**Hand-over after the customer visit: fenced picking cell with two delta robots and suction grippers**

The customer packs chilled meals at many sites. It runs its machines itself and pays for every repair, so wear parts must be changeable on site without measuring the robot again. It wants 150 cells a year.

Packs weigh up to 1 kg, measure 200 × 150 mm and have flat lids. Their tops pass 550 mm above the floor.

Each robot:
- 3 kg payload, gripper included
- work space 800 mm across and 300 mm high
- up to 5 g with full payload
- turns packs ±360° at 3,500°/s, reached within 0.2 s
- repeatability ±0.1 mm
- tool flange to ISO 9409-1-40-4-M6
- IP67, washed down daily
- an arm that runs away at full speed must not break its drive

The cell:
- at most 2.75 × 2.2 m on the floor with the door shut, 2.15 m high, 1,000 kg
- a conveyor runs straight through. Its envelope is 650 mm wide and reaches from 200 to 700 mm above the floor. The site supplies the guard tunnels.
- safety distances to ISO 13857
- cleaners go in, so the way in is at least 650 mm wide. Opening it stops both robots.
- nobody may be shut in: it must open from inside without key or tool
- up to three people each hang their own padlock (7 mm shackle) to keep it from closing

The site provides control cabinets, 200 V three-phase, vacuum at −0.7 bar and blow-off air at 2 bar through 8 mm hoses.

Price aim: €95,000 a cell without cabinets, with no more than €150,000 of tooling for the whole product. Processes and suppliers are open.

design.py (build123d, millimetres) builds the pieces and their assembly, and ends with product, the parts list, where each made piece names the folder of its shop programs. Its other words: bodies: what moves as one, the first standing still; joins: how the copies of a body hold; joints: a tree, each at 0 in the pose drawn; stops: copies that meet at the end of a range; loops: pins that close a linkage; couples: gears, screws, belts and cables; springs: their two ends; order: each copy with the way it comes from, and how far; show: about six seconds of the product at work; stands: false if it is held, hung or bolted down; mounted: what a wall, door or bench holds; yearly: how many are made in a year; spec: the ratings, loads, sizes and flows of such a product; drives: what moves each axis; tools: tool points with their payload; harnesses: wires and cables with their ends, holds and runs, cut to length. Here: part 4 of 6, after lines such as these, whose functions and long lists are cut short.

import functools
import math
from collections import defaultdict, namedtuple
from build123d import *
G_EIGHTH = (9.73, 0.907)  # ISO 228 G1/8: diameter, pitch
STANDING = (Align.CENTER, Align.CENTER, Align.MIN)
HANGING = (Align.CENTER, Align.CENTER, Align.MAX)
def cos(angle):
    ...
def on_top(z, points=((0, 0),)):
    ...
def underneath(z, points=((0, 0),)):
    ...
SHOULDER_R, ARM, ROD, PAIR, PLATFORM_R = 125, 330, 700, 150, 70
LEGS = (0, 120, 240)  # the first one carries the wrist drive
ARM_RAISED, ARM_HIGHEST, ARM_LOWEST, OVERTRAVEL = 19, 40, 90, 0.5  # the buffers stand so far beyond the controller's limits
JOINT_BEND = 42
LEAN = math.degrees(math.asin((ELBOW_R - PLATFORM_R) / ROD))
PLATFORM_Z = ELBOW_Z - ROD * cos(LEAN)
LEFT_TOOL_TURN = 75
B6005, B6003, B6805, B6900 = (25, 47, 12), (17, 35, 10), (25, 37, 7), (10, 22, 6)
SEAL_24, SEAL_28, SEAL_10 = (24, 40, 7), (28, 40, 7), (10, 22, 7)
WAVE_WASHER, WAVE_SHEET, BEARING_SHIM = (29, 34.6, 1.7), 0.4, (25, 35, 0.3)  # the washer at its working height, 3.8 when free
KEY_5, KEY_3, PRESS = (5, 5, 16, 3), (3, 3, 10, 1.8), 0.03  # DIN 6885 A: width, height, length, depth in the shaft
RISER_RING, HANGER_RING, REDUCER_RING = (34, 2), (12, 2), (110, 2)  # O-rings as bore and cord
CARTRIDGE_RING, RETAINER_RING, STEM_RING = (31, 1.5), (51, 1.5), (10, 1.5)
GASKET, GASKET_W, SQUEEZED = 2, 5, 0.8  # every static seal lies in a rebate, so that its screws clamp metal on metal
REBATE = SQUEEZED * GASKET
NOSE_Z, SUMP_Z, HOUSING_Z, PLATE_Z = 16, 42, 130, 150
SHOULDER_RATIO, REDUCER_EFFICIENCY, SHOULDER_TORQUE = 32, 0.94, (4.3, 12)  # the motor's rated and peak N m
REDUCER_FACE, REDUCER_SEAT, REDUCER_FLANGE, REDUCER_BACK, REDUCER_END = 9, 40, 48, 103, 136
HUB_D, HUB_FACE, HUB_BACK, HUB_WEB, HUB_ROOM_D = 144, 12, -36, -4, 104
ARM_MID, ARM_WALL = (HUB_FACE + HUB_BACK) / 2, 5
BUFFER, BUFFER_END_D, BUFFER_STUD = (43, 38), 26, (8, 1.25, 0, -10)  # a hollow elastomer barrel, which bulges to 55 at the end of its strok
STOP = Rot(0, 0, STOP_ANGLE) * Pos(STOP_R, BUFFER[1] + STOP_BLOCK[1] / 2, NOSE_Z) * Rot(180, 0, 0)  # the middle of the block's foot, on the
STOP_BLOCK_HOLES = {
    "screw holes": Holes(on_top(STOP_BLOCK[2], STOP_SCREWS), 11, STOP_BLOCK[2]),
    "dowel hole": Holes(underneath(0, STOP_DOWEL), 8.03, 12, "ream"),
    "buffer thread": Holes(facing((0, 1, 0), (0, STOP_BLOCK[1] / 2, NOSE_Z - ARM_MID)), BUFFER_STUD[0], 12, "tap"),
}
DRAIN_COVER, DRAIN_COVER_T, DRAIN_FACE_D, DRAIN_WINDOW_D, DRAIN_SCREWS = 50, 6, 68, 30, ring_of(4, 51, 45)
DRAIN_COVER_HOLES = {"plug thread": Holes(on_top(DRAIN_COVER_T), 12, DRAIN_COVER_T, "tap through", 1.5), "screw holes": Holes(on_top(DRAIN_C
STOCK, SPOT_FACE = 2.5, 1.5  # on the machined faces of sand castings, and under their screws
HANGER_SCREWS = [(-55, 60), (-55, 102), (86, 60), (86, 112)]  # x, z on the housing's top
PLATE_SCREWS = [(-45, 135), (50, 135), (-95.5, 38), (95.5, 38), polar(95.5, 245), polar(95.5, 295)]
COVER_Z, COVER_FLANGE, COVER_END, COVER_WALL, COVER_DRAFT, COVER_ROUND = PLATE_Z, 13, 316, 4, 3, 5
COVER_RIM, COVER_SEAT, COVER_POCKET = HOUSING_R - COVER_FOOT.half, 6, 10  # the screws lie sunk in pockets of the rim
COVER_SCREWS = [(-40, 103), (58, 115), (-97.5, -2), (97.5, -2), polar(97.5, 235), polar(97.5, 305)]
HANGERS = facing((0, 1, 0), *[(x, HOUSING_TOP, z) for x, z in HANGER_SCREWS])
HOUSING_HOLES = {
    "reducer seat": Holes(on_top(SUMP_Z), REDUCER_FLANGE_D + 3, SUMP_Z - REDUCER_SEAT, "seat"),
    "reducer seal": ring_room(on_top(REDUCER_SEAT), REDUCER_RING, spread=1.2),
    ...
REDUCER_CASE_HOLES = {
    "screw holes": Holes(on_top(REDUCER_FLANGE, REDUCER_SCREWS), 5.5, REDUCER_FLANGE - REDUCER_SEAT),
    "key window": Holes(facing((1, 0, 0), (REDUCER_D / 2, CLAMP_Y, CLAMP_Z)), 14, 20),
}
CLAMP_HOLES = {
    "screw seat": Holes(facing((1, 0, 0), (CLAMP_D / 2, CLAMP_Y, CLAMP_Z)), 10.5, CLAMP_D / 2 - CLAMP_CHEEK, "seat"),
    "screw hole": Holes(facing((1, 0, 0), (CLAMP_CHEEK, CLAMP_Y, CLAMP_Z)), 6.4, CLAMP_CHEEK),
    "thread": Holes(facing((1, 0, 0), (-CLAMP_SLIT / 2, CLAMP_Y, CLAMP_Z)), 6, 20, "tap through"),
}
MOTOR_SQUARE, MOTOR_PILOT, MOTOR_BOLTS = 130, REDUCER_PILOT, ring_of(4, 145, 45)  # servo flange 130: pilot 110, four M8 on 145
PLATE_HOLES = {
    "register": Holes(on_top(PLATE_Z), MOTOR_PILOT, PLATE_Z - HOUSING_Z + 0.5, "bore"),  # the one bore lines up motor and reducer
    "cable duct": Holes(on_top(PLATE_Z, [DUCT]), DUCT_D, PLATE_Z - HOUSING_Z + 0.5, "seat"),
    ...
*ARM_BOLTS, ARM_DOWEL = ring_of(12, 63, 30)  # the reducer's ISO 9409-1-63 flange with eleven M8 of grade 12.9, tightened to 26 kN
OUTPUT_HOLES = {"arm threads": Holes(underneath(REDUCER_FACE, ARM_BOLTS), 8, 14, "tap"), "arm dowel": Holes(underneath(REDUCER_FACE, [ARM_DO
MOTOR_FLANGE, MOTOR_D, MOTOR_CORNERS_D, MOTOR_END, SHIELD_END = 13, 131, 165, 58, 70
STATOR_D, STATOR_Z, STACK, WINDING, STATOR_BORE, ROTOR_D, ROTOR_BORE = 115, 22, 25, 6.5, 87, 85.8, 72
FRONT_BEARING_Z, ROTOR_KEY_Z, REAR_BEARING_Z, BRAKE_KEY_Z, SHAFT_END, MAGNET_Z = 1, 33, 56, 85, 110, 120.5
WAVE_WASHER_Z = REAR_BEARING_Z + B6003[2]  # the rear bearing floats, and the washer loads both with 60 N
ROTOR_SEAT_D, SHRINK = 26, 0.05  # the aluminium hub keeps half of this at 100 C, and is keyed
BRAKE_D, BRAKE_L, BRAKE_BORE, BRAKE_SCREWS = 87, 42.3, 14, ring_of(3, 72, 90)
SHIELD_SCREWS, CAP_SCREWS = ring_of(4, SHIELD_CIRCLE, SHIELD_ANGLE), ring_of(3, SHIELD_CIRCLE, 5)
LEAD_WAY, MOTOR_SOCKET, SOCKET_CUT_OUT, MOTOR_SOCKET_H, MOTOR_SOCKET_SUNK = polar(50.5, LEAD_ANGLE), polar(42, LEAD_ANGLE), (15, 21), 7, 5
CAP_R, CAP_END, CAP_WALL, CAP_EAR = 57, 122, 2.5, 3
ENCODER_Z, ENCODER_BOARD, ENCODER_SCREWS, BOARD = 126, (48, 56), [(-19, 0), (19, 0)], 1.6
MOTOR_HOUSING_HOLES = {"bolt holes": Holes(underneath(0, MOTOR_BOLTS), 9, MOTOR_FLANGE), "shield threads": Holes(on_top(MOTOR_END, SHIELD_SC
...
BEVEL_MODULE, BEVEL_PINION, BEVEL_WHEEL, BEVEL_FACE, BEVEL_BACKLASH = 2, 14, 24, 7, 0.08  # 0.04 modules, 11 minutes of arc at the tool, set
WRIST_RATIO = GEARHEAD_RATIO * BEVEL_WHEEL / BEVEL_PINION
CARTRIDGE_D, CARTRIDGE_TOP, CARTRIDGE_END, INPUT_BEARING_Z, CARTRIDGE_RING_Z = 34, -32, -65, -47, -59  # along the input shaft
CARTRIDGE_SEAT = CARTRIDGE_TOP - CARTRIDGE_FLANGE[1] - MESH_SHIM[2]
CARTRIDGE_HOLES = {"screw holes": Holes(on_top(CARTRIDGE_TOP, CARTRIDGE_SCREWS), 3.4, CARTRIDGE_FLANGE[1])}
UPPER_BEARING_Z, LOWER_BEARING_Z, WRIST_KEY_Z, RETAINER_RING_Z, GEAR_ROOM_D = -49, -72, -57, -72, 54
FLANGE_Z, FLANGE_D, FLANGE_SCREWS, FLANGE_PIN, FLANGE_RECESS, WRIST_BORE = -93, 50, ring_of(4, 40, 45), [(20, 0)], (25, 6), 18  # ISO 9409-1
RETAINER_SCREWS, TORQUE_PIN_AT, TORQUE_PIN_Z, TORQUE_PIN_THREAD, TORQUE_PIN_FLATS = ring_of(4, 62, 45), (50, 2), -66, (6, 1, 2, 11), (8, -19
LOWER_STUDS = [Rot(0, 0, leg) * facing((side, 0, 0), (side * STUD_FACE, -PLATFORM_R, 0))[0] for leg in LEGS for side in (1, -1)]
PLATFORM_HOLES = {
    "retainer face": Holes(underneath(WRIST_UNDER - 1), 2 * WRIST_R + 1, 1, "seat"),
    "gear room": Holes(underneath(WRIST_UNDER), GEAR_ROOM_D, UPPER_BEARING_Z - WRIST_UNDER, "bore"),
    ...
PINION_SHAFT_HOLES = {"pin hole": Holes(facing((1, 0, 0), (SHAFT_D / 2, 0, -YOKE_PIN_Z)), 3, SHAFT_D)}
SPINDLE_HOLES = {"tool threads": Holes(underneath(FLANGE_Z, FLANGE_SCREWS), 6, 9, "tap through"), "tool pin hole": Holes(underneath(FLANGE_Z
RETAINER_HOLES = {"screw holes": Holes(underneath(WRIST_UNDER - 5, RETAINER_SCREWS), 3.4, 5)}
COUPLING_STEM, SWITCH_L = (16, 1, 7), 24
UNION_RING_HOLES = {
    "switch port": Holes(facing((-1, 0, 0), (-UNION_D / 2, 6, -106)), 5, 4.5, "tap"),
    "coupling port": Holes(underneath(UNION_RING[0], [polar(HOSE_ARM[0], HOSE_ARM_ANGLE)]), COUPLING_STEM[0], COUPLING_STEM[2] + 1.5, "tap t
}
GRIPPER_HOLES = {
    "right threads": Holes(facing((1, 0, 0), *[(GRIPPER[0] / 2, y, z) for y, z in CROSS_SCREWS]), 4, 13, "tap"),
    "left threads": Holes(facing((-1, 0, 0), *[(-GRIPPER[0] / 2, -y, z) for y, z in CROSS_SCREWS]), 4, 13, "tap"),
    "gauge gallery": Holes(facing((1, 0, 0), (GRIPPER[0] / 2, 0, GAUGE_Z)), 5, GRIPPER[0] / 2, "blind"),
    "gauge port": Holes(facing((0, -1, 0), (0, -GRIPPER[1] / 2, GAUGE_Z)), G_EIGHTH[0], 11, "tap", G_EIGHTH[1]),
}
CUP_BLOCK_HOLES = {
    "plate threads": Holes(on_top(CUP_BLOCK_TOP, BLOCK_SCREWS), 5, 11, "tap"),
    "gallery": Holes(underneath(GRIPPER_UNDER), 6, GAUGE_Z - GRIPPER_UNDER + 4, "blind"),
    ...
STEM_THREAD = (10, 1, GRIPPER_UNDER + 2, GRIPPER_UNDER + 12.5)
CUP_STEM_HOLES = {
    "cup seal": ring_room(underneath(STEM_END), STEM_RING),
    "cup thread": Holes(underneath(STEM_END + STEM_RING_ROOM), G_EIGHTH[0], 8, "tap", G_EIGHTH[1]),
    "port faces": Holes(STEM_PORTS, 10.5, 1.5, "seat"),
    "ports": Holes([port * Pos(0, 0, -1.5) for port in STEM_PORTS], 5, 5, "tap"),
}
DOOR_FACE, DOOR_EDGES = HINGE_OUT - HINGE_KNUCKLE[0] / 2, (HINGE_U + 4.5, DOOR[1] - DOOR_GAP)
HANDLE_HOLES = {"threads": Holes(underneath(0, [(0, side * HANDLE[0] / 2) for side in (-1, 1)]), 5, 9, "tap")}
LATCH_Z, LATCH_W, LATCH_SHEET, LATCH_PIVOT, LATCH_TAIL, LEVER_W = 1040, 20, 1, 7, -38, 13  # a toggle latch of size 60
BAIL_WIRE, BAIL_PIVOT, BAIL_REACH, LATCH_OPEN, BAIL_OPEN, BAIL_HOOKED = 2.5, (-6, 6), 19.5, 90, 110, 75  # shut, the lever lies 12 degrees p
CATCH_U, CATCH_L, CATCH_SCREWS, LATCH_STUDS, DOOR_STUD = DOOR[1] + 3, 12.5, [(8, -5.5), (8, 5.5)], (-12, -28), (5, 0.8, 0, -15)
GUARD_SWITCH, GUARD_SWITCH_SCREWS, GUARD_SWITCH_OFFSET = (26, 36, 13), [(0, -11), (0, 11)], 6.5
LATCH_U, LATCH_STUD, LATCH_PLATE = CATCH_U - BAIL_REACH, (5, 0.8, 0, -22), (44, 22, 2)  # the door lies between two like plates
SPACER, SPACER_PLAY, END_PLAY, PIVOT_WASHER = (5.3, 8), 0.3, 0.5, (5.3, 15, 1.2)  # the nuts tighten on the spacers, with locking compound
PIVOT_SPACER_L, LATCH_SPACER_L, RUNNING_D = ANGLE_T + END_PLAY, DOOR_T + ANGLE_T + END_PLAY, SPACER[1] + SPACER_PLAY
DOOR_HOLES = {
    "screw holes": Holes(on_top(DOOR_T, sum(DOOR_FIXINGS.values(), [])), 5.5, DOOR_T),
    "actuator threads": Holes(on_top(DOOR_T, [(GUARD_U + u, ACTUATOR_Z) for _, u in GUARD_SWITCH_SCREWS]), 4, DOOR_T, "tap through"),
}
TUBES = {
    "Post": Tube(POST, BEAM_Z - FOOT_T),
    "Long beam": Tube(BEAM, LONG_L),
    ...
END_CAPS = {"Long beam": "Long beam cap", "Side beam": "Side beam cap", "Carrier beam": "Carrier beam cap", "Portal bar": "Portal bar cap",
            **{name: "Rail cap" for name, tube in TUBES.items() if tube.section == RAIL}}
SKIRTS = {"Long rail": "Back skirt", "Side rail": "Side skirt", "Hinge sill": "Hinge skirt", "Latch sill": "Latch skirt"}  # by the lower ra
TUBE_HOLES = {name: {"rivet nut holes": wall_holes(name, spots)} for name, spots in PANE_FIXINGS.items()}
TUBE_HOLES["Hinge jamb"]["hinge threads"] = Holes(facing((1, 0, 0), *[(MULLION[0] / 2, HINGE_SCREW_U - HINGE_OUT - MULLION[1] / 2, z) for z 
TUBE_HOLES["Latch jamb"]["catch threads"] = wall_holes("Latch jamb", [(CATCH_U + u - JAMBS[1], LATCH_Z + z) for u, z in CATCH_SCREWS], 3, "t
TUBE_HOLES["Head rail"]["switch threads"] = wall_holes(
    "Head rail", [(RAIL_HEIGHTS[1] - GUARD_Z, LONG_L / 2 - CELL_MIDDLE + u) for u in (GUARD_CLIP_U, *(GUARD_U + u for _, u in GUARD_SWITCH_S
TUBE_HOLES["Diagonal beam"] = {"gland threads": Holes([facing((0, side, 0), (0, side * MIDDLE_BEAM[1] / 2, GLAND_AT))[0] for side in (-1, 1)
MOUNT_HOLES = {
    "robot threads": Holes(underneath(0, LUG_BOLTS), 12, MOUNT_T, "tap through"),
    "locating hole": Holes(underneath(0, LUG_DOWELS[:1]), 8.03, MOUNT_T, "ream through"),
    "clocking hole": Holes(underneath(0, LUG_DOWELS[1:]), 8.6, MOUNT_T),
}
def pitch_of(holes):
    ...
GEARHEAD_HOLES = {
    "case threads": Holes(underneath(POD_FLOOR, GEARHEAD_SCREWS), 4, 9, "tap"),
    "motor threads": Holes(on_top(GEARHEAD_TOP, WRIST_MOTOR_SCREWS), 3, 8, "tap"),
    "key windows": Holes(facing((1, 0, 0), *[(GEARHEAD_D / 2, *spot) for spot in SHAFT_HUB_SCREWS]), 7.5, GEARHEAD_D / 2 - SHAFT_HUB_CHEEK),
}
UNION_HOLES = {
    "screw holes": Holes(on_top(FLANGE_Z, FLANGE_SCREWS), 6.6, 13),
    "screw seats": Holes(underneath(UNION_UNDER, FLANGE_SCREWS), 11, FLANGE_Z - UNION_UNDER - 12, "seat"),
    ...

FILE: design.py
def make_latch_base():
    """Its back lies on z = 0, the lever's pivot above x = 0, and the catch toward +x."""
    width = LEVER_W - 2 * LATCH_SHEET - 0.3
    with BuildPart() as base:
        with BuildSketch(Plane.XZ):
            Polygon((LATCH_TAIL + 5, 0), (4, 0), (4, LATCH_PIVOT), (-4, LATCH_PIVOT), (-4, LATCH_SHEET), (LATCH_TAIL + 5, LATCH_SHEET), align=None)
            with Locations((0, LATCH_PIVOT)):
                Circle(4)
        extrude(amount=width / 2, both=True)
        with Locations((0, 0, LATCH_SHEET)):
            Box(10, width - 2 * LATCH_SHEET, 20, align=STANDING, mode=Mode.SUBTRACT)
        with Locations((0, 0, LATCH_PIVOT)):
            Cylinder(1.5, LEVER_W + 1, rotation=(90, 0, 0))
        with Locations(*[(x, 0) for x in LATCH_STUDS]):
            Cylinder(LATCH_STUD[0] / 2, -LATCH_STUD[3], align=HANGING)
    return base.part


def make_latch_lever():
    top = LATCH_PIVOT + 5.5
    with BuildPart() as lever:
        with BuildSketch(Plane.XZ):
            Polygon((0, top), (LATCH_TAIL, top), (LATCH_TAIL, top - 3), (-8, 2), (0, 2), align=None)
            with Locations((0, LATCH_PIVOT)):
                Circle(top - LATCH_PIVOT)
                Circle(1.55, mode=Mode.SUBTRACT)
            with Locations(BAIL_PIVOT):
                Circle(BAIL_WIRE / 2 + 0.05, mode=Mode.SUBTRACT)
        extrude(amount=LEVER_W / 2, both=True)
        with BuildSketch(Plane.XZ):
            Polygon((LATCH_TAIL, 0), (top, 0), (top, top), (0, top), (0, top - LATCH_SHEET), (LATCH_TAIL, top - LATCH_SHEET), align=None)
        extrude(amount=LEVER_W / 2 - LATCH_SHEET, both=True, mode=Mode.SUBTRACT)
    return lever.part


def make_latch_bail():
    (x, z), y, end = BAIL_PIVOT, (LATCH_W - BAIL_WIRE) / 2, BAIL_REACH + BAIL_WIRE / 2
    tip = LEVER_W / 2 - LATCH_SHEET
    with BuildPart() as bail:
        with BuildLine(Plane.XY.offset(z)) as loop:
            FilletPolyline((x, -tip), (x, -y), (end, -y), (end, y), (x, y), (x, tip), radius=2)
        with BuildSketch(Plane.XZ.offset(tip)):
            with Locations(BAIL_PIVOT):
                Circle(BAIL_WIRE / 2)
        sweep(path=loop.line)
    return bail.part


def make_catch():
    """The bail bears on its hook at x = 0."""
    curl = DOOR_FACE + BAIL_PIVOT[1] + 2
    with BuildPart() as catch:
        with BuildSketch():
            RectangleRounded(CATCH_L, LATCH_W, 1.5, align=(Align.MIN, Align.CENTER))
            with Locations(*CATCH_SCREWS):
                Circle(1.7, mode=Mode.SUBTRACT)
        extrude(amount=LATCH_SHEET)
        with BuildSketch(Plane.XZ):
            with Locations((BAIL_WIRE, curl)):
                Circle(BAIL_WIRE + LATCH_SHEET)
                Circle(BAIL_WIRE, mode=Mode.SUBTRACT)
                Rectangle(10, 10, align=(Align.MAX, Align.MIN), mode=Mode.INTERSECT)
            Rectangle(LATCH_SHEET, curl, align=(Align.MAX, Align.MIN))
        extrude(amount=LATCH_W / 4, both=True)
    return catch.part


def make_guard_switch():
    """Switch and actuator have the same case; its sensing face lies toward -x."""
    with BuildPart() as switch:
        with BuildSketch():
            with Locations((-GUARD_SWITCH_OFFSET, 0)):
                RectangleRounded(*GUARD_SWITCH[:2], 2)
        extrude(amount=GUARD_SWITCH[2])
        with Locations(*on_top(GUARD_SWITCH[2], GUARD_SWITCH_SCREWS)):
            CounterBoreHole(2.25, 4, 3)
    return switch.part


# ================================================================ Pieces: what each is made of, or bought as
WHITE, BRIGHT, DARK = "#e9e9e5 paint", "stainless steel", "blackened steel"
CAST = "aluminium A356"  # heat-treated to T6 before it is machined
ALLOY, GEAR_STEEL = "aluminium 6061-T6", "case-hardening steel 16MnCr5"
SHEET, BAR_STEEL, HARD_STAINLESS = "stainless steel 304", "stainless steel 303", "stainless steel 420"


def tapped(table):
    return [{"male": False, "d": holes.d, "pitch": pitch_of(holes), "from": list(place.position), "to": list((place * Pos(0, 0, -holes.depth)).position)}
            for holes in table.values() if holes.kind.startswith("tap") for place in holes.places]


def thread(d, pitch, start, end, male=True, x=0):
    return [{"male": male, "d": d, "pitch": pitch, "from": [x, 0, start], "to": [x, 0, end]}]


def made(material, finish, threads=(), **more):
    return {"material": material, "finish": finish, **({"threads": threads} if threads else {}), **more}


def bought(name, finish, grams, threads=(), **more):
    return {"bought": name, "finish": finish, "grams": grams, **({"threads": threads} if threads else {}), **more}


MADE = {
    "Base": made(CAST, WHITE, tapped(BASE_HOLES)),
    "Lid": made(CAST, WHITE, tapped(LID_HOLES)),
    "Lid gasket": made("rubber NBR", "black rubber"),
    "Connector gasket": made("rubber NBR", "black rubber"),
    "Connector plate": made(SHEET, BRIGHT),
    "Junction board": made("FR4", "green"),
    "Drive housing": made(CAST, WHITE, tapped(HOUSING_HOLES)),

    "Gear plate": made(ALLOY, WHITE, tapped(PLATE_HOLES)),
    "Motor cover": made(CAST, WHITE),
    "Cover gasket": made("rubber NBR", "grey rubber"),
    "Drain cover": made("aluminium 5052-H32", WHITE, tapped(DRAIN_COVER_HOLES)),
    "Stop block": made(ALLOY, WHITE, tapped(STOP_BLOCK_HOLES)),
    "Motor housing": made(CAST, "black paint", tapped(MOTOR_HOUSING_HOLES)),
    "End shield": made(ALLOY, "aluminium", tapped(END_SHIELD_HOLES)),
    "Motor shaft": made("alloy steel 42CrMo4", "ground steel"),
    "Rotor hub": made(ALLOY, "aluminium"),
    "Magnet holder": made(ALLOY, "aluminium"),
    "Brake cap": made("PBT-GF30 V0", "#c0281e plastic"),
    "Encoder board": made("FR4", "green"),
    "Upper arm": made(CAST, WHITE, tapped(ARM_HOLES)),
    "Hub cap": made(SHEET, BRIGHT),
    "Hub gasket": made("rubber NBR", "black rubber"),
    "Elbow cap": made("aluminium 5052-H32", WHITE),
    "Ball stud": made(HARD_STAINLESS, "steel", thread(*STUD_THREAD)),
    "Socket": made(SHEET, BRIGHT, tapped(SOCKET_HOLES)),
    "Liner": made("acetal (POM)", "white plastic", flexible=True),  # its lip snaps over the ball
    "Socket lid": made("acetal (POM)", "grey plastic", flexible=True),  # its legs are 0.7 thick
    "Rod end": made(BAR_STEEL, BRIGHT, thread(*ROD_THREAD)),
    "Long rod end": made(BAR_STEEL, BRIGHT, thread(*ROD_THREAD)),
    "Spring pin": made(BAR_STEEL, BRIGHT),
    "Rod spring": made(SHEET, BRIGHT),
    "Pivot collar": made(BAR_STEEL, BRIGHT),
    "Tie plate": made(SHEET, BRIGHT),
    "Upper tie plate": made(SHEET, BRIGHT),
    "Tie spacer": made(BAR_STEEL, BRIGHT, tapped(TIE_SPACER_HOLES)),
    "Pod case": made(CAST, WHITE),
    "Pod cover": made(CAST, WHITE, tapped(POD_COVER_HOLES)),
    "Pod trunnion": made(BAR_STEEL, BRIGHT),
    "Drive shaft": made(HARD_STAINLESS, BRIGHT),
    "Platform": made(CAST, WHITE, tapped(PLATFORM_HOLES)),
    "Cartridge": made(ALLOY, "aluminium"),
    "Mesh shim": made(SHEET, BRIGHT),
    "Bevel pinion": made(HARD_STAINLESS, BRIGHT),
    "Bevel wheel": made(GEAR_STEEL, "ground steel"),
    "Tool flange": made(HARD_STAINLESS, BRIGHT, tapped(SPINDLE_HOLES)),
    "Bearing retainer": made(ALLOY, "aluminium"),
    "Torque pin": made(BAR_STEEL, BRIGHT, thread(*TORQUE_PIN_THREAD)),
    "Gripper plate": made("aluminium 5052-H32", "aluminium"),
    "Cup block": made(ALLOY, "aluminium", tapped(CUP_BLOCK_HOLES)),
    "Gripper body": made(ALLOY, "aluminium", tapped(GRIPPER_HOLES)),
    "Cup stem": made(ALLOY, "black anodised aluminium", tapped(CUP_STEM_HOLES) + thread(*STEM_THREAD)),
    "Cup bar": made("aluminium 5052-H32", "#c2502e paint"),
    **{name: made(SHEET, BRIGHT, tapped(TUBE_HOLES.get(name, {}))) for name in TUBES},
    **{name: made(SHEET, BRIGHT) for name in END_CAPS.values()},
    **{name: made(SHEET, BRIGHT) for name in SKIRTS.values()},
    "Skirt end": made(SHEET, BRIGHT),
    "Door stop": made(SHEET, BRIGHT),
    "Foot plate": made(SHEET, BRIGHT),
    "Mount ring": made(SHEET, BRIGHT, tapped(MOUNT_HOLES)),
    "Pane": made("PET", "clear"),
    "Wide pane": made("PET", "clear"),
    "Side pane": made("PET", "clear"),
    "Front pane": made("PET", "clear"),
    "Door pane": made("PET", "clear", tapped(DOOR_HOLES)),
    "Pressure ring": made(SHEET, BRIGHT),
    "Latch plate": made(SHEET, BRIGHT),
    "Escape lever": made(SHEET, "#c0281e paint"),
    "Lockout blade": made(SHEET, "#c0281e paint"),
    "Lockout staple": made(SHEET, BRIGHT),
}
SHOULDER_MOTOR = "frameless servo motor 115 x 25, bore 72, 4.3 N m, 12 N m peak, 200 V winding, 5.5 A, 3500 rpm"
BRAKE = "spring-applied brake 4 N m, 24 V, bore 14, 87 x 42.3, flange"
REDUCER = f"precision planetary reducer, flange size 110, {SHOULDER_RATIO} to 1, ground teeth, backlash under 1 arcmin, 480 N m, 1200 N m emergency stop, sealed IP67, food-grade oil"
WRIST_MOTOR = "AC servo motor 200 V 200 W, 0.64 N m, 1.9 N m peak, 6000 rpm, with absolute encoder"
GEARHEAD = "planetary reducer 58, 4 to 1, backlash under 3 arcmin, crossed roller output bearing for 32 N m of tilt, clamping hub 10 with square 8"
UNIVERSAL_JOINT = "universal joint, black stainless, preloaded needle bearings, square bore 8, one sealed slip hub, 50 degrees, 12 N m"
UNION = "rotary union, 4 air passages, flange ISO 9409-1-40"
SUCTION_CUP = "modular bellows suction cup 60 mm, G1/8 male, 95 N"
BALL_BEARINGS = {"6005": B6005, "6003": B6003, "6805": B6805, "6900": B6900}
LIP_SEALS = {"Lip seal 24": (SEAL_24, 12), "Lip seal 28": (SEAL_28, 10), "Lip seal 10": (SEAL_10, 4)}
CLIP_D, COUPLING_THREAD = {"Arm clip": 7, "Base clip": 6.5, "Guard clip": 5}, (14, 1, 4, 11)
GAUGE = "back-entry pressure gauge 40, vacuum -1 to 0 bar, G1/8"
PIANO_HINGE = "continuous hinge 50 x 1.5 x 1450, pin 3, stainless, drilled to order"
LATCH = "toggle latch 60 x 20 with two M5 x 22 studs, wire bail, stainless, 500 N"
BOUGHT = {
    "Stator": bought(SHOULDER_MOTOR, "copper", 921),
    "Rotor": bought(SHOULDER_MOTOR, "nickel", 367),
    "Brake": bought(BRAKE, "zinc steel", 1083),
    "Brake disc": bought(BRAKE, DARK, 80),
    "Reducer case": bought(REDUCER, "nickel", 3200),
    "Reducer output": bought(REDUCER, "nickel", 2100, tapped(OUTPUT_HOLES)),
    "Reducer sun": bought(REDUCER, "steel", 300, tapped(CLAMP_HOLES)),
    "Wave washer": bought("wave spring washer for bearing 6202, 34.6 x 29 x 0.4, 60 N", "bright steel", 0.9, material="spring steel", flexible=True),
    "Wrist spring": bought("nested wave spring washer for bearing 6805, 36.6 x 30 x 0.9, two turns, 180 N", "bright steel", 2.5, material="spring steel", flexible=True),
    "Bearing shim": bought("shim ring DIN 988 25 x 35 x 0.3", "bright steel", 1.1, material="spring steel"),
    **{f"Bearing {size} {ring}": {"bought": f"BEARING {size}"} for size in BALL_BEARINGS for ring in ("inner", "outer")},
    **{name: bought("rotary shaft seal {} x {} x {}, type AS with dust lip, FKM".format(*size), "black rubber", grams, material="rubber FKM") for name, (size, grams) in LIP_SEALS.items()},
    **{f"Key {key[0]}x{key[2]}": bought("parallel key DIN6885 A {} x {} x {}, steel C45".format(*key), "steel", grams, material="steel C45") for key, grams in ((KEY_5, 3), (KEY_3, 0.7))},
    "Circlip 25": bought("shaft circlip without lugs 25 x 1.2, groove 23.9 x 1.3", DARK, 2, material="spring steel", flexible=True),
    "Circlip 10": bought("shaft circlip DIN 471 10 x 1, groove 9.6 x 1.1", DARK, 0.4, material="spring steel", flexible=True),
    "Screw plug": bought("screw plug DIN908 M12x1.5 with captive seal, stainless, hexagon socket 6", BRIGHT, 13, thread(12, 1.5, 0, -12), material=SHEET),
    "Buffer": bought("elastomer profile damper 43 x 38, co-polyester, degressive, emergency stop 160 J in 18 mm at 12 kN, M8 screw", "white rubber", 52, thread(*BUFFER_STUD), material="TPE"),
    "Shock absorber": bought("hydraulic shock absorber M25 x 1.5, stroke 23, 210 J, self-compensating for 23 to 113 kg, 5 degrees off axis, stainless, food-grade oil", BRIGHT, 330,
                             thread(*ABSORBER_THREAD), material=SHEET),
    "Absorber nut": bought("lock nut M25 x 1.5, 8 high, stainless", BRIGHT, 19, thread(*ABSORBER_THREAD[:2], 0, ABSORBER_NUT[1], False), material=SHEET),
    "Screw M5x20": {"bought": "ISO4762 M5x20 12.9", "finish": DARK},  # dry in the drive's housing
    "Arm screw": {"bought": "ISO4762 M8x25 12.9", "finish": DARK},  # dry under the hub cap
    "Cover screw": {"bought": "ISO4762 M5x16", "finish": WHITE},  # heads that show on the drives are painted over
    "Plate screw": {"bought": "ISO4762 M6x25", "finish": WHITE},
    "Encoder magnet": {"bought": "MAGNET 6x3"},  # magnetised across its diameter
    "Motor socket": bought("Mega-Fit 2x3 snap-in panel socket, 600 V 20 A", "black plastic", 8, material="PA6"),
    "Standoff": bought("male-female hexagon standoff M3 x 10 + 6, 5.5 across flats, brass", "brass", 2, thread(3, 0.5, -0.75, -6) + thread(3, 0.5, POST_H, 4, False), material="brass C360"),
    "Power inlet": bought("M40 panel socket, 24 pins, 400 V 16 A, IP67", "nickel", 130, thread(40, 1.5, 0, -10)),
    "Signal inlet": bought("M23 panel socket, 12 pins, IP67", "nickel", 45, thread(25, 1.5, 0, -10)),
    "Battery box": bought("panel battery holder M40 for one R14, with O-ring, IP67", "black plastic", 38, thread(40, 1.5, 0, -10) + thread(*BATTERY_THREAD)),
    "Battery cap": bought("screw cap M34 with spring contact and O-ring, IP67", "black plastic", 16, thread(*BATTERY_THREAD, False)),
    "Backup cell": bought("primary lithium C cell ER26500, 3.6 V", "white plastic", 52),
    "Earth stud": bought("weld stud M5 x 12, ISO 13918 PT, stainless", BRIGHT, 1.6, thread(5, 0.8, 1, 12), material=SHEET),
    "Earth nut": {"bought": "ISO4032 M5", "finish": BRIGHT},
    "Roll pin": bought("slotted spring pin ISO 8752 3 x 18, heavy duty, 6.32 kN, stainless", BRIGHT, 0.6, material="stainless steel 420", flexible=True),
    "Rivet nut": bought("blind rivet nut M5, closed end, large flat head, sheet 0.5-3, stainless", BRIGHT, 3, thread(5, 0.8, -6.5, -16.5, False), material=SHEET),
    "Pane screw": bought("flanged button head screw M5 x 20, stainless", BRIGHT, 3.9, thread(5, 0.8, 0, -20), material=SHEET),
    "Panel nut M40": bought("lock nut M40 x 1.5", "nickel", 22, thread(40, 1.5, 0, 5, False)),
    "Panel nut M25": bought("lock nut M25 x 1.5", "nickel", 9, thread(25, 1.5, 0, 4, False)),
    "Wrist socket": bought("M16 hybrid panel socket, long neck with potting cup, 10 pins, four of them 630 V 8 A, IP67", "white plastic", 18, thread(*OUTLET_THREAD) + thread(*COUPLING_THREAD)),
    "Pod socket": bought("M16 hybrid panel socket, front mounting in M20 x 1.5, 10 pins, four of them 630 V 8 A, IP67", "white plastic", 17, thread(*POD_SOCKET_THREAD) + thread(*COUPLING_THREAD)),
    "Wrist plug": bought("M16 hybrid angled plug, 10 pins, four of them 630 V 8 A, with coupling nut", "white plastic", 16, thread(*COUPLING_THREAD, False)),
    "Outlet plug": bought("M16 hybrid straight plug, 10 pins, four of them 630 V 8 A, with coupling nut", "white plastic", 14, thread(*COUPLING_THREAD, False)),
    "Hose gland": bought("four-tube gland M25 x 1.5 with bend guard", "black plastic", 30, thread(25, 1.5, 0, -9), material="PA6"),
    **{name: bought(f"hinged cable clip {d} mm with M4 stud", "light grey plastic", 3, thread(4, 0.7, 0, -5)) for name, d in CLIP_D.items()},
    "Elbow gland": bought("four-tube elbow gland M25 x 1.5", "black plastic", 40, thread(25, 1.5, 0, -9), material="PA6"),
    "Hose clip": bought("hinged hose clip 20 mm with adhesive foot", "light grey plastic", 2, material="PA6"),
    "Rod tube": bought(f"roll-wrapped carbon fibre tube {TUBE_D} x {TUBE_BORE} x {ROD - 2 * TUBE_FROM}", "black plastic", 43, material="carbon fibre"),
    "Short rod tube": bought(f"roll-wrapped carbon fibre tube {TUBE_D} x {TUBE_BORE} x {ROD - TUBE_FROM - LONG_TUBE_FROM}", "black plastic", 41, material="carbon fibre"),
    "Rod nut": {"bought": "ISO4035 M12x1.25", "finish": BRIGHT},
    "Pivot bush": bought("flanged plain bush 6 x 8 x 4, flange 12, plastic", "dark grey plastic", 0.22, material="PA6"),
    "Tie bolt": {"bought": "ISO4017 M4x10", "finish": BRIGHT},
    **{f"Button screw M5x{length}": {"bought": f"ISO7380 M5x{length}", "finish": BRIGHT} for length in (12, 16)},
    "Board screw": {"bought": "TAPPING 2.9x9.5"},
    "Wrist motor": bought(WRIST_MOTOR, "black paint", 700),
    "Wrist rotor": bought(WRIST_MOTOR, "steel", 190),
    "Gearhead case": bought(GEARHEAD, "aluminium", 350, tapped(GEARHEAD_HOLES)),
    "Gearhead carrier": bought(GEARHEAD, "steel", 260, tapped(SHAFT_HUB_HOLES)),
    "Gearhead sun": bought(GEARHEAD, "steel", 9),
    "Joint yoke": bought(UNIVERSAL_JOINT, DARK, 42),
    "Slip yoke": bought(UNIVERSAL_JOINT, DARK, 58),
    "Joint spider": bought(UNIVERSAL_JOINT, "black plastic", 40),
    "Union rotor": bought(UNION, "aluminium", 230, tapped(UNION_HOLES)),
    "Union ring": bought(UNION, "aluminium", 220, tapped(UNION_RING_HOLES)),
    "Union coupling": bought("four-tube swivel elbow M16 x 1 for the rotary union", "aluminium", 30, thread(*COUPLING_STEM[:2], 0, COUPLING_STEM[2])),
    "Vacuum filter": bought("vacuum filter block 14 x 28 x 32, 30 micron, one-touch ports for 4 mm tube", "aluminium", 24),
    "Vacuum switch": bought("vacuum switch M5, 24 V PNP, with 3-pin M5 socket", "nickel", 12, thread(5, 0.8, 0, -4)),
    "Port plug": bought("blanking plug M5 with seal, hexagon 8", "nickel", 2, thread(5, 0.8, 0, -4)),
    "Fitting M5": bought("miniature one-touch fitting M5 x 4, for 4 mm tube, 15 high", "nickel", 5, thread(5, 0.8, 0, -4)),
    "Gauge stem": bought(GAUGE, "brass", 23, thread(*G_EIGHTH, 0, -8)),
    "Gauge case": bought(GAUGE, BRIGHT, 47),
    "Gauge dial": bought(GAUGE, "white paint", 1.5),
    "Gauge pointer": bought(GAUGE, "black paint", 0.15),
    "Cup fitting": bought(SUCTION_CUP, "aluminium", 16, thread(*G_EIGHTH, 0, 10)),
    "Cup bellows": bought(SUCTION_CUP, "#c8e61e plastic", 14, material="TPE"),
    "Cup lip": bought(SUCTION_CUP, "#1496e1 plastic", 10, material="TPU"),
    "Hinge pin leaf": bought(PIANO_HINGE, BRIGHT, 590, material=SHEET),
    "Hinge door leaf": bought(PIANO_HINGE, BRIGHT, 510, material=SHEET),
    "Door handle": bought("bow handle, 10 mm bar, 120 between centres, tapped ends, stainless", BRIGHT, 110, tapped(HANDLE_HOLES), material=SHEET),
    "Door buffer": bought("domed rubber buffer 20 x 35, M5 stud", "black rubber", 16, thread(*DOOR_STUD)),
    "Beam pad": bought("edge guard of closed-cell PU foam with skin, angle 112 x 24 x 12, cut to 727, self-adhesive", "#f0c31e plastic", 270),
    "Cap nut": bought("domed cap nut M5, stainless", BRIGHT, 2, thread(5, 0.8, 0, 7.5, False), material=SHEET),
    "Latch base": bought(LATCH, BRIGHT, 11, [stud for x in LATCH_STUDS for stud in thread(*LATCH_STUD, x=x)], material=SHEET),
    "Latch lever": bought(LATCH, BRIGHT, 6.6, material=SHEET),
    "Latch bail": bought(LATCH, BRIGHT, 3.1, material="stainless spring steel 301"),
    **{name: bought(f"round spacer {SPACER[1]} x {SPACER[0]} x {length}, stainless", BRIGHT, grams, material=SHEET)
       for name, length, grams in (("Latch spacer", LATCH_SPACER_L, 3), ("Pivot spacer", PIVOT_SPACER_L, 0.8))},
    "Pivot washer": bought("large washer {1} x {0} x {2}, DIN 9021, stainless".format(*PIVOT_WASHER), BRIGHT, 1.5, material=SHEET),
    "Catch": bought("catch plate for toggle latch 60, 20 wide, stainless, 600 N", BRIGHT, 2.5, material=SHEET),
    "Guard switch": bought("coded non-contact safety sensor 36 x 26 x 13, 24 V, two safety outputs, IP69K, with lead", "#c0281e plastic", 25),
    "Guard actuator": bought("coded actuator 36 x 26 x 13, IP69K", "#c0281e plastic", 15),
}

# ================================================================ Where each copy sits, on which body, and how it gets there
PLACES, BODIES = defaultdict(list), defaultdict(list, cell=[])
JOINS, JOINTS, STOPS, LOOPS, COUPLES, SPRINGS, DRIVES, TOOLS, HARNESSES = ([] for _ in range(9))
UP, DOWN, OVER, UPRIGHT = (0, 0, 1), (0, 0, -1), Rot(180, 0, 0), Rot(-90, 0, 0)
SEALANT = "glue"  # flange sealant between machined faces that screws hold together; it parts again
# The robots' threads are set with a medium locking compound that also seals them, and the earth screws have toothed washers; neither is listed


def point(frame, *xyz):
    return [round(v, 8) for v in (frame * Pos(*xyz)).position]


def way(frame, xyz):
    return [round(v, 11) for v in (frame * Pos(*xyz)).position - frame.position]


def place(piece, body, frame, *joins):
    """Sets one copy, joins it to others as (copy, kind), and gives its name."""
    PLACES[piece].append(frame)
    name = f"{piece}-{len(PLACES[piece])}"
    BODIES[body].append(name)
    JOINS.extend([name, other, kind] for other, kind in joins)
    return name


def place_all(piece, body, frame, places, *joins):
    return [place(piece, body, frame * spot, *joins) for spot in places]


def put(names, frame=None, side=UP, travel=40):
    step = {"put": [names] if isinstance(names, str) else list(names)}
    return {**step, "from": way(frame, side), "travel": travel} if frame else step


def group(name, steps, frame, side, travel):
    return [{"group": name, "steps": steps}, put("@" + name, frame, side, travel)]


def fasten(piece, body, frame, places, travel=25, joins=()):
    """Like pieces that all go in along their own axis."""
    return put(place_all(piece, body, frame, places, *joins), frame * places[0], UP, travel)


def cap_screws(d, length, body, frame, places, travel=0):
    BOUGHT[f"Screw M{d}x{length}"] = {"bought": f"ISO4762 M{d}x{length}", "finish": BRIGHT}
    return fasten(f"Screw M{d}x{length}", body, frame, places, travel or length + 10)


def dowels(d, length, body, frame, places, sunk, host):
    BOUGHT[f"Dowel {d}x{length}"] = {"bought": f"ISO2338 {d}x{length}"}
    return fasten(f"Dowel {d}x{length}", body, frame, [spot * Pos(0, 0, -sunk) for spot in places], sunk + 5, [(host, "press")])


def roll_pin(body, frame, holes, shaft):
    """It keeps a yoke on its square, and takes up the play."""
    return fasten("Roll pin", body, frame, [holes["pin hole"].places[0] * Pos(0, 0, -(YOKE_HUB[0] + SHAFT_D) / 2)], 19, [(shaft, "press")])


def o_rings(ring, body, frame, places, in_groove=False):
    """A place is the mouth of a counterbore, or the middle of a groove."""
    piece = "O-ring {}x{}".format(*ring)
    BOUGHT[piece] = {"bought": "ORING {}x{}".format(*ring)}
    return fasten(piece, body, frame, [spot * Pos(0, 0, 0 if in_groove else -SQUEEZED * ring[1] / 2) for spot in places], 10)


def earth_stud(frame, host, terminal):
    return [put(place("Earth stud", "cell", frame, (host, "weld")), frame, UP, 20), put(place("Earth nut", "cell", frame * Pos(0, 0, 1 + terminal)), frame, UP, 20)]


def ball_bearing(size, frame, z, shaft, housing):
    """shaft and housing are (body, the copy that the ring is pressed to); a floating outer ring has none."""
    return [place(f"Bearing {size} {ring}", body, frame * Pos(0, 0, z), *[(host, "press")] * bool(host)) for ring, (body, host) in (("inner", shaft), ("outer", housing))]


def fit_drain(frame, holes):
    seat = frame * holes["drain seal"].places[0]
    return [o_rings(RISER_RING, "cell", seat, on_top(0)), put(place("Drain cover", "cell", seat), seat, UP, 10),
            cap_screws(4, 12, "cell", seat, on_top(DRAIN_COVER_T, DRAIN_SCREWS)), fasten("Screw plug", "cell", seat, on_top(DRAIN_COVER_T))]


def key(size, body, frame, d, z):
    name = place(f"Key {size[0]}x{size[2]}", body, frame * Pos(d / 2 - size[3], 0, z) * Rot(0, 90, 0))
    return {"put": [name], "path": [way(frame, (size[1] + 1, 0, 0)), way(frame, (0, 0, 90))]}


def hinge(name, on, moves, frame, axis=UP, **more):
    JOINTS.append({"name": name, "type": "hinge", "on": on, "moves": moves, "at": point(frame, 0, 0, 0), "axis": way(frame, axis), **more})


def drive_frame(robot, leg):
    return robot * Rot(0, 0, leg) * Pos(-ARM_MID, -SHOULDER_R) * Plane.YZ.location


def limb_frame(robot, leg):
    return robot * Rot(0, 0, leg) * Pos(0, -PLATFORM_R, PLATFORM_Z) * Rot(LEAN, 0, 0)


def fit_motor(axis, at, parts):
    """A shoulder servo motor with its brake and encoder."""
    rotor = f"{axis} rotor"
    housing, shield, shaft = place("Motor housing", "cell", at), place("End shield", "cell", at), place("Motor shaft", rotor, at)
    hub = place("Rotor hub", rotor, at, (shaft, "press"))
    stator, magnets = place("Stator", "cell", at, (housing, "glue")), place("Rotor", rotor, at, (hub, "glue"))
    brake, cap, board = place("Brake", "cell", at * Pos(0, 0, SHIELD_END)), place("Brake cap", "cell", at), place("Encoder board", "cell", at * Pos(0, 0, ENCODER_Z))
    socket, holder = place("Motor socket", "cell", at * Pos(*MOTOR_SOCKET, CAP_END), (cap, "snap")), place("Magnet holder", rotor, at, (shaft, "glue"))
    parts.update(shaft=shaft, stator=stator, brake=brake, cap=cap, board=board, socket=socket)
    rated, peak = (round(torque * SHOULDER_RATIO * REDUCER_EFFICIENCY) for torque in SHOULDER_TORQUE)
    DRIVES.append({"joint": axis, "by": [stator, magnets], "rated": rated, "peak": peak, "speed": 640, "brake": True})
    return [
        put(housing),
        put(stator, at, UP, 50),
        put(ball_bearing("6005", at, FRONT_BEARING_Z, (rotor, shaft), ("cell", housing)), at, UP, 65),
        *group(f"{axis} rotor set", [
            put(shaft),
            key(KEY_5, rotor, at, ROTOR_SEAT_D, ROTOR_KEY_Z),
            put(hub, at, UP, 110),
            put(magnets, at, UP, 110),
            put(ball_bearing("6003", at, REAR_BEARING_Z, (rotor, shaft), ("cell", None)), at, UP, 60),
            put(holder, at, UP, 10),
            put(place("Encoder magnet", rotor, at * Pos(0, 0, MAGNET_Z), (holder, "glue")), at, UP, 10),
        ], at, UP, 105),
        put(place("Wave washer", "cell", at * Pos(0, 0, WAVE_WASHER_Z)), at, UP, 60),
        put(place("Bearing shim", "cell", at * Pos(0, 0, WAVE_WASHER_Z + WAVE_WASHER[2])), at, UP, 60),
        put(shield, at, UP, 75),
        cap_screws(4, 20, "cell", at, on_top(SHIELD_END, SHIELD_SCREWS)),
        key(KEY_5, rotor, at, BRAKE_BORE, BRAKE_KEY_Z),
        put([brake, place("Brake disc", rotor, at * Pos(0, 0, SHIELD_END))], at, UP, 60),
        cap_screws(4, 50, "cell", at, on_top(SHIELD_END + BRAKE_L, BRAKE_SCREWS)),
        *group(f"{axis} brake cap", [put(cap), put(socket, at, UP, 10)], at, UP, 60),
        cap_screws(4, 12, "cell", at, on_top(SHIELD_END + CAP_EAR, CAP_SCREWS)),
        put(board, at, UP, 10),
        fasten("Board screw", "cell", at, on_top(ENCODER_Z + BOARD, ENCODER_SCREWS)),
    ]


def fit_drive(axis, at, parts):
    """The housing with its sealed two-stage planetary reducer, its motor, and the arm's lower stop."""
    arm, rotor = f"{axis} arm", f"{axis} rotor"
    out, motor, stop = at * Rot(0, 0, -ARM_RAISED), at * Pos(0, 0, PLATE_Z), at * STOP
    housing, motor_steps = place("Drive housing", "cell", at), fit_motor(axis, motor, parts)
    output, sun = place("Reducer output", arm, out), place("Reducer sun", rotor, at, (parts["shaft"], "clamp"))
    hinge(axis, "cell", arm, at * Pos(0, 0, REDUCER_SEAT), range=[ARM_RAISED - ARM_HIGHEST, ARM_RAISED + ARM_LOWEST])
    hinge(rotor, "cell", rotor, motor * Pos(0, 0, STATOR_Z))
    COUPLES.append({"follows": rotor, "drive": axis, "ratio": SHOULDER_RATIO, "between": [sun, output], "unit": True})
    return [
        put(housing),
        o_rings(REDUCER_RING, "cell", at, HOUSING_HOLES["reducer seal"].places),
        put([place("Reducer case", "cell", at), output, sun], at, UP, 125),
        fasten("Screw M5x20", "cell", at, REDUCER_CASE_HOLES["screw holes"].places, 110),
        dowels(6, 16, arm, out, OUTPUT_HOLES["arm dowel"].places, 10, output),
        dowels(6, 16, "cell", at, HOUSING_HOLES["plate dowel"].places, 10, housing),
        put(place("Gear plate", "cell", at, (housing, SEALANT)), at, UP, 30),
        fasten("Plate screw", "cell", at, on_top(PLATE_Z - 7, PLATE_SCREWS), 35),
        *group(f"{axis} motor", motor_steps, at, UP, 60),
        cap_screws(8, 25, "cell", motor, on_top(MOTOR_FLANGE, MOTOR_BOLTS)),
        cap_screws(6, 20, rotor, at, CLAMP_HOLES["screw hole"].places, 120),
        fasten("Screw plug", "cell", at, HOUSING_HOLES["key port"].places),
        *fit_drain(at, HOUSING_HOLES),
        dowels(8, 24, "cell", at, HOUSING_HOLES["stop dowel"].places, 14, housing),
        put(place("Stop block", "cell", stop), stop, UP, 20),
        cap_screws(10, 65, "cell", stop, STOP_BLOCK_HOLES["screw holes"].places),
        fasten("Buffer", "cell", stop, STOP_BLOCK_HOLES["buffer thread"].places),
        dowels(6, 16, "cell", at, HOUSING_HOLES["hanger dowels"].places, 10, housing),
        o_rings(RISER_RING, "cell", at, HOUSING_HOLES["riser seal"].places),
        o_rings(HANGER_RING, "cell", at, HANGERS),
    ]

def fit_base(name, robot, parts):
    """The base with its three drives and arms, its wiring and its covers."""
    base, board = place("Base", "cell", robot), place("Junction board", "cell", robot * Pos(0, 0, BASE_FLOOR + POST_H))
    outlet = place("Wrist socket", "cell", robot * BASE_HOLES["outlet thread"].places[0])
    clips = place_all("Base clip", "cell", robot, [Rot(0, 0, leg) * Pos(*BASE_CLIP, BASE_FLOOR) for leg in LEGS])
    earth = cap_screws(5, 8, "cell", robot, [spot * Pos(0, 0, RING_TERMINAL) for spot in BASE_HOLES["earth thread"].places])
    steps = [
        put(base),
        earth,
        *fit_drain(robot, BASE_HOLES),
        dowels(8, 24, "cell", robot, BASE_HOLES["lug dowels"].places, 14, base),
        put(outlet, robot, DOWN, 20),
        put(clips, robot, UP, 20),
        *[fasten(piece, "cell", robot, [seat], travel) for seat in ABSORBER_SEATS for piece, travel in (("Shock absorber", 105), ("Absorber nut", 50))],
        fasten("Standoff", "cell", robot, BASE_HOLES["board threads"].places),
        put(board, robot, UP, 130),
        cap_screws(3, 6, "cell", robot, on_top(BASE_FLOOR + POST_H + BOARD, JUNCTION_POSTS)),
    ]
    covers = []
    for k, leg in enumerate(LEGS, 1):
        at, parts[leg] = drive_frame(robot, leg), {}
        drive = fit_drive(f"{name} J{k}", at, parts[leg])
        steps += group(f"{name} drive {k}", drive + fit_arm(f"{name} J{k}", at, parts), robot, DOWN, 260)
        steps += [cap_screws(10, 35, "cell", robot * Rot(0, 0, leg), on_top(BASE_FLOOR - SPOT_FACE, over_housings(HANGER_SCREWS)[:len(HANGER_SCREWS)]), 160)]
        parts[leg]["cover"] = place("Motor cover", "cell", at)
        covers += [
            put(place("Cover gasket", "cell", at * Pos(0, 0, PLATE_Z)), at, UP, 170),
            put(parts[leg]["cover"], at, UP, 170),
            fasten("Cover screw", "cell", at, on_top(COVER_Z + COVER_SEAT, COVER_SCREWS)),
        ]
    panel = robot * Pos(0, 0, PANEL_Z)
    power, signal, battery = (place(piece, "cell", panel * Pos(*spot, PANEL_T)) for piece, spot in (("Power inlet", POWER_INLET), ("Signal inlet", SIGNAL_INLET), ("Battery box", BATTERY)))
    plate, battery_at = place("Connector plate", "cell", panel), panel * Pos(*BATTERY, PANEL_T)
    studs = [earth_stud(panel * spot, plate, RING_TERMINAL) for spot in underneath(0, EARTH_STUDS)]
    last_nut = fasten("Panel nut M25", "cell", panel, underneath(0, [SIGNAL_INLET]))
    parts.update(bench=last_nut["put"][0], board=board, outlet=outlet, clips=clips, power=power, signal=signal, battery=battery, earths=earth["put"] + [stud[0]["put"][0] for stud in studs])
    return steps + [
        put(place("Lid gasket", "cell", robot * Pos(0, 0, BASE_TOP - REBATE)), robot, UP, 20),
        put(place("Lid", "cell", robot), robot, UP, 60),
        cap_screws(6, 20, "cell", robot, on_top(LID_Z + LID_FLANGE - SPOT_FACE, LID_SCREWS)),
        put(place("Connector gasket", "cell", panel * Pos(0, 0, -REBATE)), robot, UP, 20),
        *group(f"{name} connector plate", [
            put(plate),
            *sum(studs, []),
            put([power, signal, battery], robot, UP, 50),
            fasten("Panel nut M40", "cell", panel, underneath(0, [POWER_INLET, BATTERY]), 50),
            last_nut,
        ], robot, UP, 60),
        fasten("Button screw M5x12", "cell", panel, on_top(PANEL_T, PANEL_SCREWS)),
        put(place("Backup cell", "cell", battery_at * Pos(0, 0, CELL_SEAT)), robot, UP, 60),
        put(place("Battery cap", "cell", battery_at), robot, UP, 25),
    ] + covers


def fit_arm(axis, at, parts):
    body, out = f"{axis} arm", at * Rot(0, 0, -ARM_RAISED)
    arm = place("Upper arm", body, out)
    steps = [put(arm), fasten("Elbow cap", body, out, [ELBOW_CAP], joins=[(arm, SEALANT)]), cap_screws(3, 8, body, out * ELBOW_CAP, on_top(ELBOW_CAP_T, ELBOW_CAP_SCREWS))]
    steps += [fasten("Ball stud", body, out, ARM_HOLES[f"{side} stud thread"].places) for side in ("inner", "outer")]
    if "arm clips" not in parts:
        parts["arm clips"] = place_all("Arm clip", body, out, underneath(CLIP_Z, ARM_CLIPS))
        steps += [put(parts["arm clips"], at, DOWN, 10)]
    return group(f"{axis} upper arm", steps, at, DOWN, 12) + [
        put(place("Pressure ring", body, out * Pos(0, 0, HUB_WEB - PRESSURE_RING[2])), at, DOWN, 40),
        fasten("Arm screw", body, out, underneath(HUB_WEB - PRESSURE_RING[2], ARM_BOLTS), 35),
        put(place("Hub gasket", body, out * Pos(0, 0, HUB_BACK + REBATE - GASKET)), at, DOWN, 15),
        put(place("Hub cap", body, out * Pos(0, 0, HUB_BACK - HUB_CAP_T)), at, DOWN, 15),
        fasten("Button screw M5x12", body, out, underneath(HUB_BACK - HUB_CAP_T, HUB_CAP_SCREWS)),
    ]


def fit_rod(body, limb, side, wrist):
    """A carbon tube with a bonded end, a lock nut and a socket at each end. The liners go onto their balls before it, and the lids go in after it."""
    lower = limb * Rot(0, 0, 90 - 90 * side) * Pos(PAIR / 2, 0)
    upper = lower * Pos(0, 0, ROD) * OVER
    tube, liners, lids = place("Short rod tube" if wrist else "Rod tube", body, lower), [], []
    steps = [put(tube), put(place("Pivot collar", body, lower * Pos(0, 0, MIDDLE_TIE) * Rot(90, 0, 0), (tube, "glue")), lower, DOWN, 270)]
    for k, (end, piece) in enumerate(((lower, "Rod end"), (upper, "Long rod end" if wrist else "Rod end"))):
        stud, socket = place(piece, body, end, (tube, "glue")), place("Socket", body, end)
        liner, fitted = place("Liner", body, end * Rot(0, 90, 0), (socket, "press")), [put(stud)]
        liners.append(put(liner, end, (1, 0, 0), HEAD_BACK - HEAD_MOUTH))
        lids.append(put(place("Socket lid", body, end * Rot(0, 90, 0), (liner, "snap")), end, (1, 0, 0), 10))
        if piece == "Long rod end":
            fitted += [put(place("Pivot collar", body, lower * Pos(0, 0, UPPER_TIE) * Rot(90, 0, 0), (stud, "glue")), end, DOWN, 45)]
        fitted += [put(place("Rod nut", body, end * Pos(0, 0, SOCKET_L)), end, DOWN, 20)]
        fitted += group(f"{body} socket {k + 1}", [put(socket), put(place("Spring pin", body, end * Pos(0, 0, SPRING_AT) * Rot(90, 0, 0), (socket, "press")), end, (0, 1, 0), 35)], end, DOWN, 20)
        steps += group(f"{body} end {k + 1}", fitted, end, DOWN, 30)
    return tube, socket, liners, group(body + " built", steps, lower, (1, 0, 0), HEAD_BACK - HEAD_MOUTH), lids


def from_beside(names, limb, y, side=-1):
    """They are brought round the side of a rod pair."""
    return {"put": names, "path": [way(limb, move) for move in ((0, y, 0), (190 * side, 0, 0), (0, -150, -150))]}


def fit_tie(body, limb, z, piece, rods):
    """Two plates, bolted together over spacers, that pivot on both rods of a pair."""
    at, steps = limb * Pos(0, 0, z), []
    spacers = [(-TIE_BOLT, 0), (TIE_BOLT, 0)]
    for side in (1, -1):
        face = at * Rot(90 * side, 0, 0)
        plate = place(piece, body, face * Pos(0, 0, TIE_GAP / 2))
        half = [put(plate), put(place_all("Pivot bush", body, face, underneath(TIE_GAP / 2, [(x * PAIR / 2, 0) for x in rods]), (plate, "press")), face, DOWN, 10)]
        bolts = fasten("Tie bolt", body, face, on_top(TIE_GAP / 2 + TIES[piece].thickness, spacers))
        if side > 0:
            steps += group(f"{body} outer", half + [put(place_all("Tie spacer", body, face, on_top(0, spacers)), face, DOWN, 10), bolts], face, UP, 150)
        else:
            steps += [{"group": f"{body} inner", "steps": half}, from_beside([f"@{body} inner"], at, 7), from_beside(bolts["put"], at, 13)]
    hinge(body, rods[1], body, at * Pos(PAIR / 2, 0), (0, 1, 0))
    if z == MIDDLE_TIE:  # the second rod pivots in the middle tie, and its two balls close the loops
        hinge(rods[-1], body, rods[-1], at * Pos(-PAIR / 2, 0), (0, 1, 0))
    else:
        LOOPS.append({"between": [body, rods[-1]], "at": point(at, -PAIR / 2, TIE_GAP / 2 + 1, 0), "axis": way(at, (0, 1, 0))})
    return steps


def fit_platform(name, at):
    """The platform with the wrist's bevel gears, packed with grease, and the universal joint."""
    body, tool, drive = f"{name} platform", f"{name} tool", f"{name} wrist input"
    turn, lean = at * Rot(0, 0, TOOL_TURN[name]), at * INPUT
    casing, cartridge, retainer = place("Platform", body, at), place("Cartridge", body, lean), place("Bearing retainer", body, at)
    pinion, flange = place("Bevel pinion", drive, lean), place("Tool flange", tool, turn)
    wheel = place("Bevel wheel", tool, turn, (flange, "press"))
    joint = [place("Joint yoke", drive, lean * Rot(0, 0, 90) * OVER), place("Joint spider", f"{name} spider", lean),
             place("Slip yoke", f"{name} wrist shaft", lean * Rot(LEAN - INPUT_LEAN, 0, 0))]
    steps = [
        put(casing),
        put(place("Lip seal 24", body, at * Pos(0, 0, DOME_Z - 0.5) * OVER, (casing, "press")), at, UP, 50),
        put(place("Wrist spring", body, at * Pos(0, 0, UPPER_BEARING_Z + B6805[2])), at, DOWN, 45),
        *group(f"{name} wrist output", [
            put(retainer),
            o_rings(RETAINER_RING, body, at, on_top(RETAINER_RING_Z), in_groove=True),
            put(place("Lip seal 28", body, at * Pos(0, 0, LOWER_BEARING_Z - 8.5), (retainer, "press")), at, DOWN, 15),
            put(ball_bearing("6805", at, LOWER_BEARING_Z, (tool, flange), (body, retainer)), at, UP, 15),
            put(flange, at, DOWN, 60),
            key(KEY_3, tool, turn, B6805[0], WRIST_KEY_Z),
            put(wheel, at, UP, 45),
            put(ball_bearing("6805", at, UPPER_BEARING_Z, (tool, flange), (body, None)), at, UP, 30),
            put(place("Circlip 25", tool, turn * Pos(0, 0, UPPER_BEARING_Z + B6805[2])), at, UP, 20),
        ], at, DOWN, 60),
        cap_screws(3, 12, body, at, RETAINER_HOLES["screw holes"].places),
        *group(f"{name} wrist cartridge", [
            put(cartridge),
            put(place("Mesh shim", body, lean * Pos(0, 0, CARTRIDGE_SEAT)), lean, DOWN, 35),
            o_rings(CARTRIDGE_RING, body, lean, underneath(CARTRIDGE_RING_Z), in_groove=True),
            put(ball_bearing("6900", lean, INPUT_BEARING_Z, (drive, pinion), (body, cartridge)), lean, UP, 25),
            *group(f"{name} pinion set", [put(pinion), put(ball_bearing("6900", lean, CARTRIDGE_END, (drive, pinion), (body, None)), lean, UP, 50)], lean, DOWN, 50),
            put(place("Circlip 10", drive, lean * Pos(0, 0, INPUT_BEARING_Z + B6900[2])), lean, UP, 30),
            put(place("Lip seal 10", body, lean * Pos(0, 0, CARTRIDGE_TOP) * OVER, (cartridge, "press")), lean, UP, 25),
            put(joint, lean, UP, 20),
            roll_pin(drive, lean, PINION_SHAFT_HOLES, pinion),
        ], lean, UP, 80),
        cap_screws(3, 12, body, lean, CARTRIDGE_HOLES["screw holes"].places, 70),
        *[fasten("Ball stud", body, at, [stud], 20) for stud in LOWER_STUDS],
    ]
    hinge(f"{name} J4", body, tool, at * Pos(0, 0, WRIST_KEY_Z), range=[-360 - TOOL_TURN[name], 360 - TOOL_TURN[name]])
    hinge(drive, body, drive, lean * Pos(0, 0, INPUT_BEARING_Z))
    COUPLES.append({"follows": drive, "drive": f"{name} J4", "ratio": -BEVEL_WHEEL / BEVEL_PINION, "between": [pinion, wheel]})
    TOOLS.append({"on": flange, "at": point(at, 0, 0, FLANGE_Z), "payload_kg": 3})
    return casing, flange, steps


TOOL_TURN = {"right": 0, "left": LEFT_TOOL_TURN}


def fit_pod(name, limb, parts):
    """The wrist motor hangs between the rods; its shaft is clamped in the gearhead and slides in the universal joint."""
    pod, out, rotor = f"{name} pod", f"{name} wrist shaft", f"{name} wrist rotor"
    case, shaft = place("Pod case", pod, limb), place("Drive shaft", out, limb)
    cover = place("Pod cover", pod, limb, (case, SEALANT))
    motor, spindle = place("Wrist motor", pod, limb), place("Wrist rotor", rotor, limb)
    carrier, sun = place("Gearhead carrier", out, limb, (shaft, "clamp")), place("Gearhead sun", rotor, limb, (spindle, "glue"))  # retaining compound, 1.3 MPa at peak torque
    socket = place("Pod socket", pod, limb * POD_COVER_HOLES["socket thread"].places[0])
    parts.update(motor=motor, inlet=socket)
    steps = [
        put(case),
        dowels(3, 10, pod, limb, POD_CASE_HOLES["dowel holes"].places, 6, case),
        put(place("Lip seal 10", pod, limb * Pos(0, 0, POD_FLOOR - 11), (case, "press")), limb, UP, 70),
        *group(f"{name} gearhead", [
            put([place("Gearhead case", pod, limb, (case, SEALANT)), carrier, sun]),
            put(shaft, limb, DOWN, 40),
            cap_screws(4, 12, out, limb, SHAFT_HUB_HOLES["screw holes"].places, 40),
        ], limb, UP, 430),
        cap_screws(4, 16, pod, limb, underneath(GEARHEAD_SCREW_Z, GEARHEAD_SCREWS)),
        put([motor, spindle], limb, UP, 30),
        cap_screws(3, 12, pod, limb, on_top(GEARHEAD_TOP + 6, WRIST_MOTOR_SCREWS)),
        *group(f"{name} pod cover", [
            put(cover),
            *[fasten("Pod trunnion", pod, limb, [Pos(0, 0, UPPER_TIE) * Rot(turn, 0, 0)], 15, [(cover, "press")]) for turn in (90, -90)],
            *group(f"{name} pod socket with its leads", [put(socket)], limb, (0, -1, 0), 20),
        ], limb, UP, 100),
        cap_screws(4, 30, pod, limb, underneath(POD_SCREW_Z, POD_SCREWS)),
    ]
    hinge(pod, f"{name} upper tie", pod, limb * Pos(0, 0, UPPER_TIE), (0, 1, 0))
    hinge(out, pod, out, limb * Pos(0, 0, SHAFT_TOP))
    hinge(rotor, pod, rotor, limb * Pos(0, 0, GEARHEAD_TOP))
    hinge(f"{name} spider", out, f"{name} spider", limb, (1, 0, 0))
    fork = limb * Rot(INPUT_LEAN - LEAN, 0, 0)
    LOOPS.extend({"between": [f"{name} spider", f"{name} wrist input"], "at": point(fork, 0, side * (YOKE_R - 2.5), 0), "axis": way(fork, (0, 1, 0))} for side in (-1, 1))
    COUPLES.append({"follows": rotor, "drive": out, "ratio": GEARHEAD_RATIO, "between": [sun, carrier], "unit": True})
    # The universal joint's two loops couple the shaft to the wrist's input; the controller allows for its uneven run.
    rated, peak = (round(torque * WRIST_RATIO * WRIST_EFFICIENCY * cos(JOINT_BEND)) for torque in WRIST_TORQUE)  # the least of a turn, at the rim of the work space
    DRIVES.append({"joint": f"{name} J4", "by": [motor, spindle], "rated": rated, "peak": peak, "speed": 3500})
    return [{"group": f"{name} wrist drive", "steps": steps}, {"put": [f"@{name} wrist drive"], "path": [way(limb, (0, 0, SLIP_HUB - SHAFT_FOOT + 0.5)), way(limb, (0, -120, 0))]}]


def fit_linkage(name, robot, parts):
    """Rods, platform, wrist drive, ties and springs."""
    platform = f"{name} platform"
    rods = {leg: {side: f"{name} rod {k}{letter}" for side, letter in ((1, "a"), (-1, "b"))} for k, leg in enumerate(LEGS, 1)}
    steps, lower_liners, lids, front = [], [], [], limb_frame(robot, 0)
    for k, leg in enumerate(LEGS, 1):
        limb = limb_frame(robot, leg)
        for side, body in rods[leg].items():
            parts["tube", leg, side], parts["top socket", leg, side], liners, rod, rod_lids = fit_rod(body, limb, side, leg == 0)
            steps, lower_liners, lids = steps + liners[1:] + rod, lower_liners + liners[:1], lids + rod_lids
            upper, lower = ({"type": "ball", "at": point(limb, side * PAIR / 2, 0, z), "axis": way(limb, (1, 0, 0))} for z in (ROD, 0))
            if side > 0:
                JOINTS.append({"name": body, "on": f"{name} J{k} arm", "moves": body, **upper})
            else:
                LOOPS.append({"between": [body, f"{name} J{k} arm"], **upper})
            if (leg, side) == (0, 1):
                JOINTS.append({"name": platform, "on": body, "moves": platform, **lower})
                parts["casing"], parts["flange"], wrist = fit_platform(name, robot * Pos(0, 0, PLATFORM_Z))
                first_rod, steps = steps, []
            else:
                LOOPS.append({"between": [body, platform], **lower})
    steps = first_rod + group(f"{name} wrist", wrist + lower_liners, front, (-1, 0, 0), 20) + steps + lids
    steps += fit_pod(name, front, parts) + fit_tie(f"{name} upper tie", front, UPPER_TIE, "Upper tie plate", rods[0] | {0: f"{name} pod"})
    parts["upper tie"] = BODIES[f"{name} upper tie"][0]
    for k, leg in enumerate(LEGS, 1):
        steps += fit_tie(f"{name} tie {k}", limb_frame(robot, leg), MIDDLE_TIE, "Tie plate", rods[leg])
    for leg in LEGS:
        limb = limb_frame(robot, leg)
        for y in (SPRING_SIDE, -SPRING_SIDE):
            pair = []
            for z in (SPRING_AT, ROD - SPRING_AT):
                pair.append(place("Rod spring", rods[leg][-1], limb * Pos(-SPRING_L / 2, y, z) * Rot(0, 90, 0)))
                SPRINGS.append({"copy": pair[-1], "from": [rods[leg][-1], point(limb, -PAIR / 2, y, z)], "to": [rods[leg][1], point(limb, PAIR / 2, y, z)]})
            steps.append(from_beside(pair, limb, math.copysign(11, y), 1 if leg == LEGS[1] else -1))
    return steps
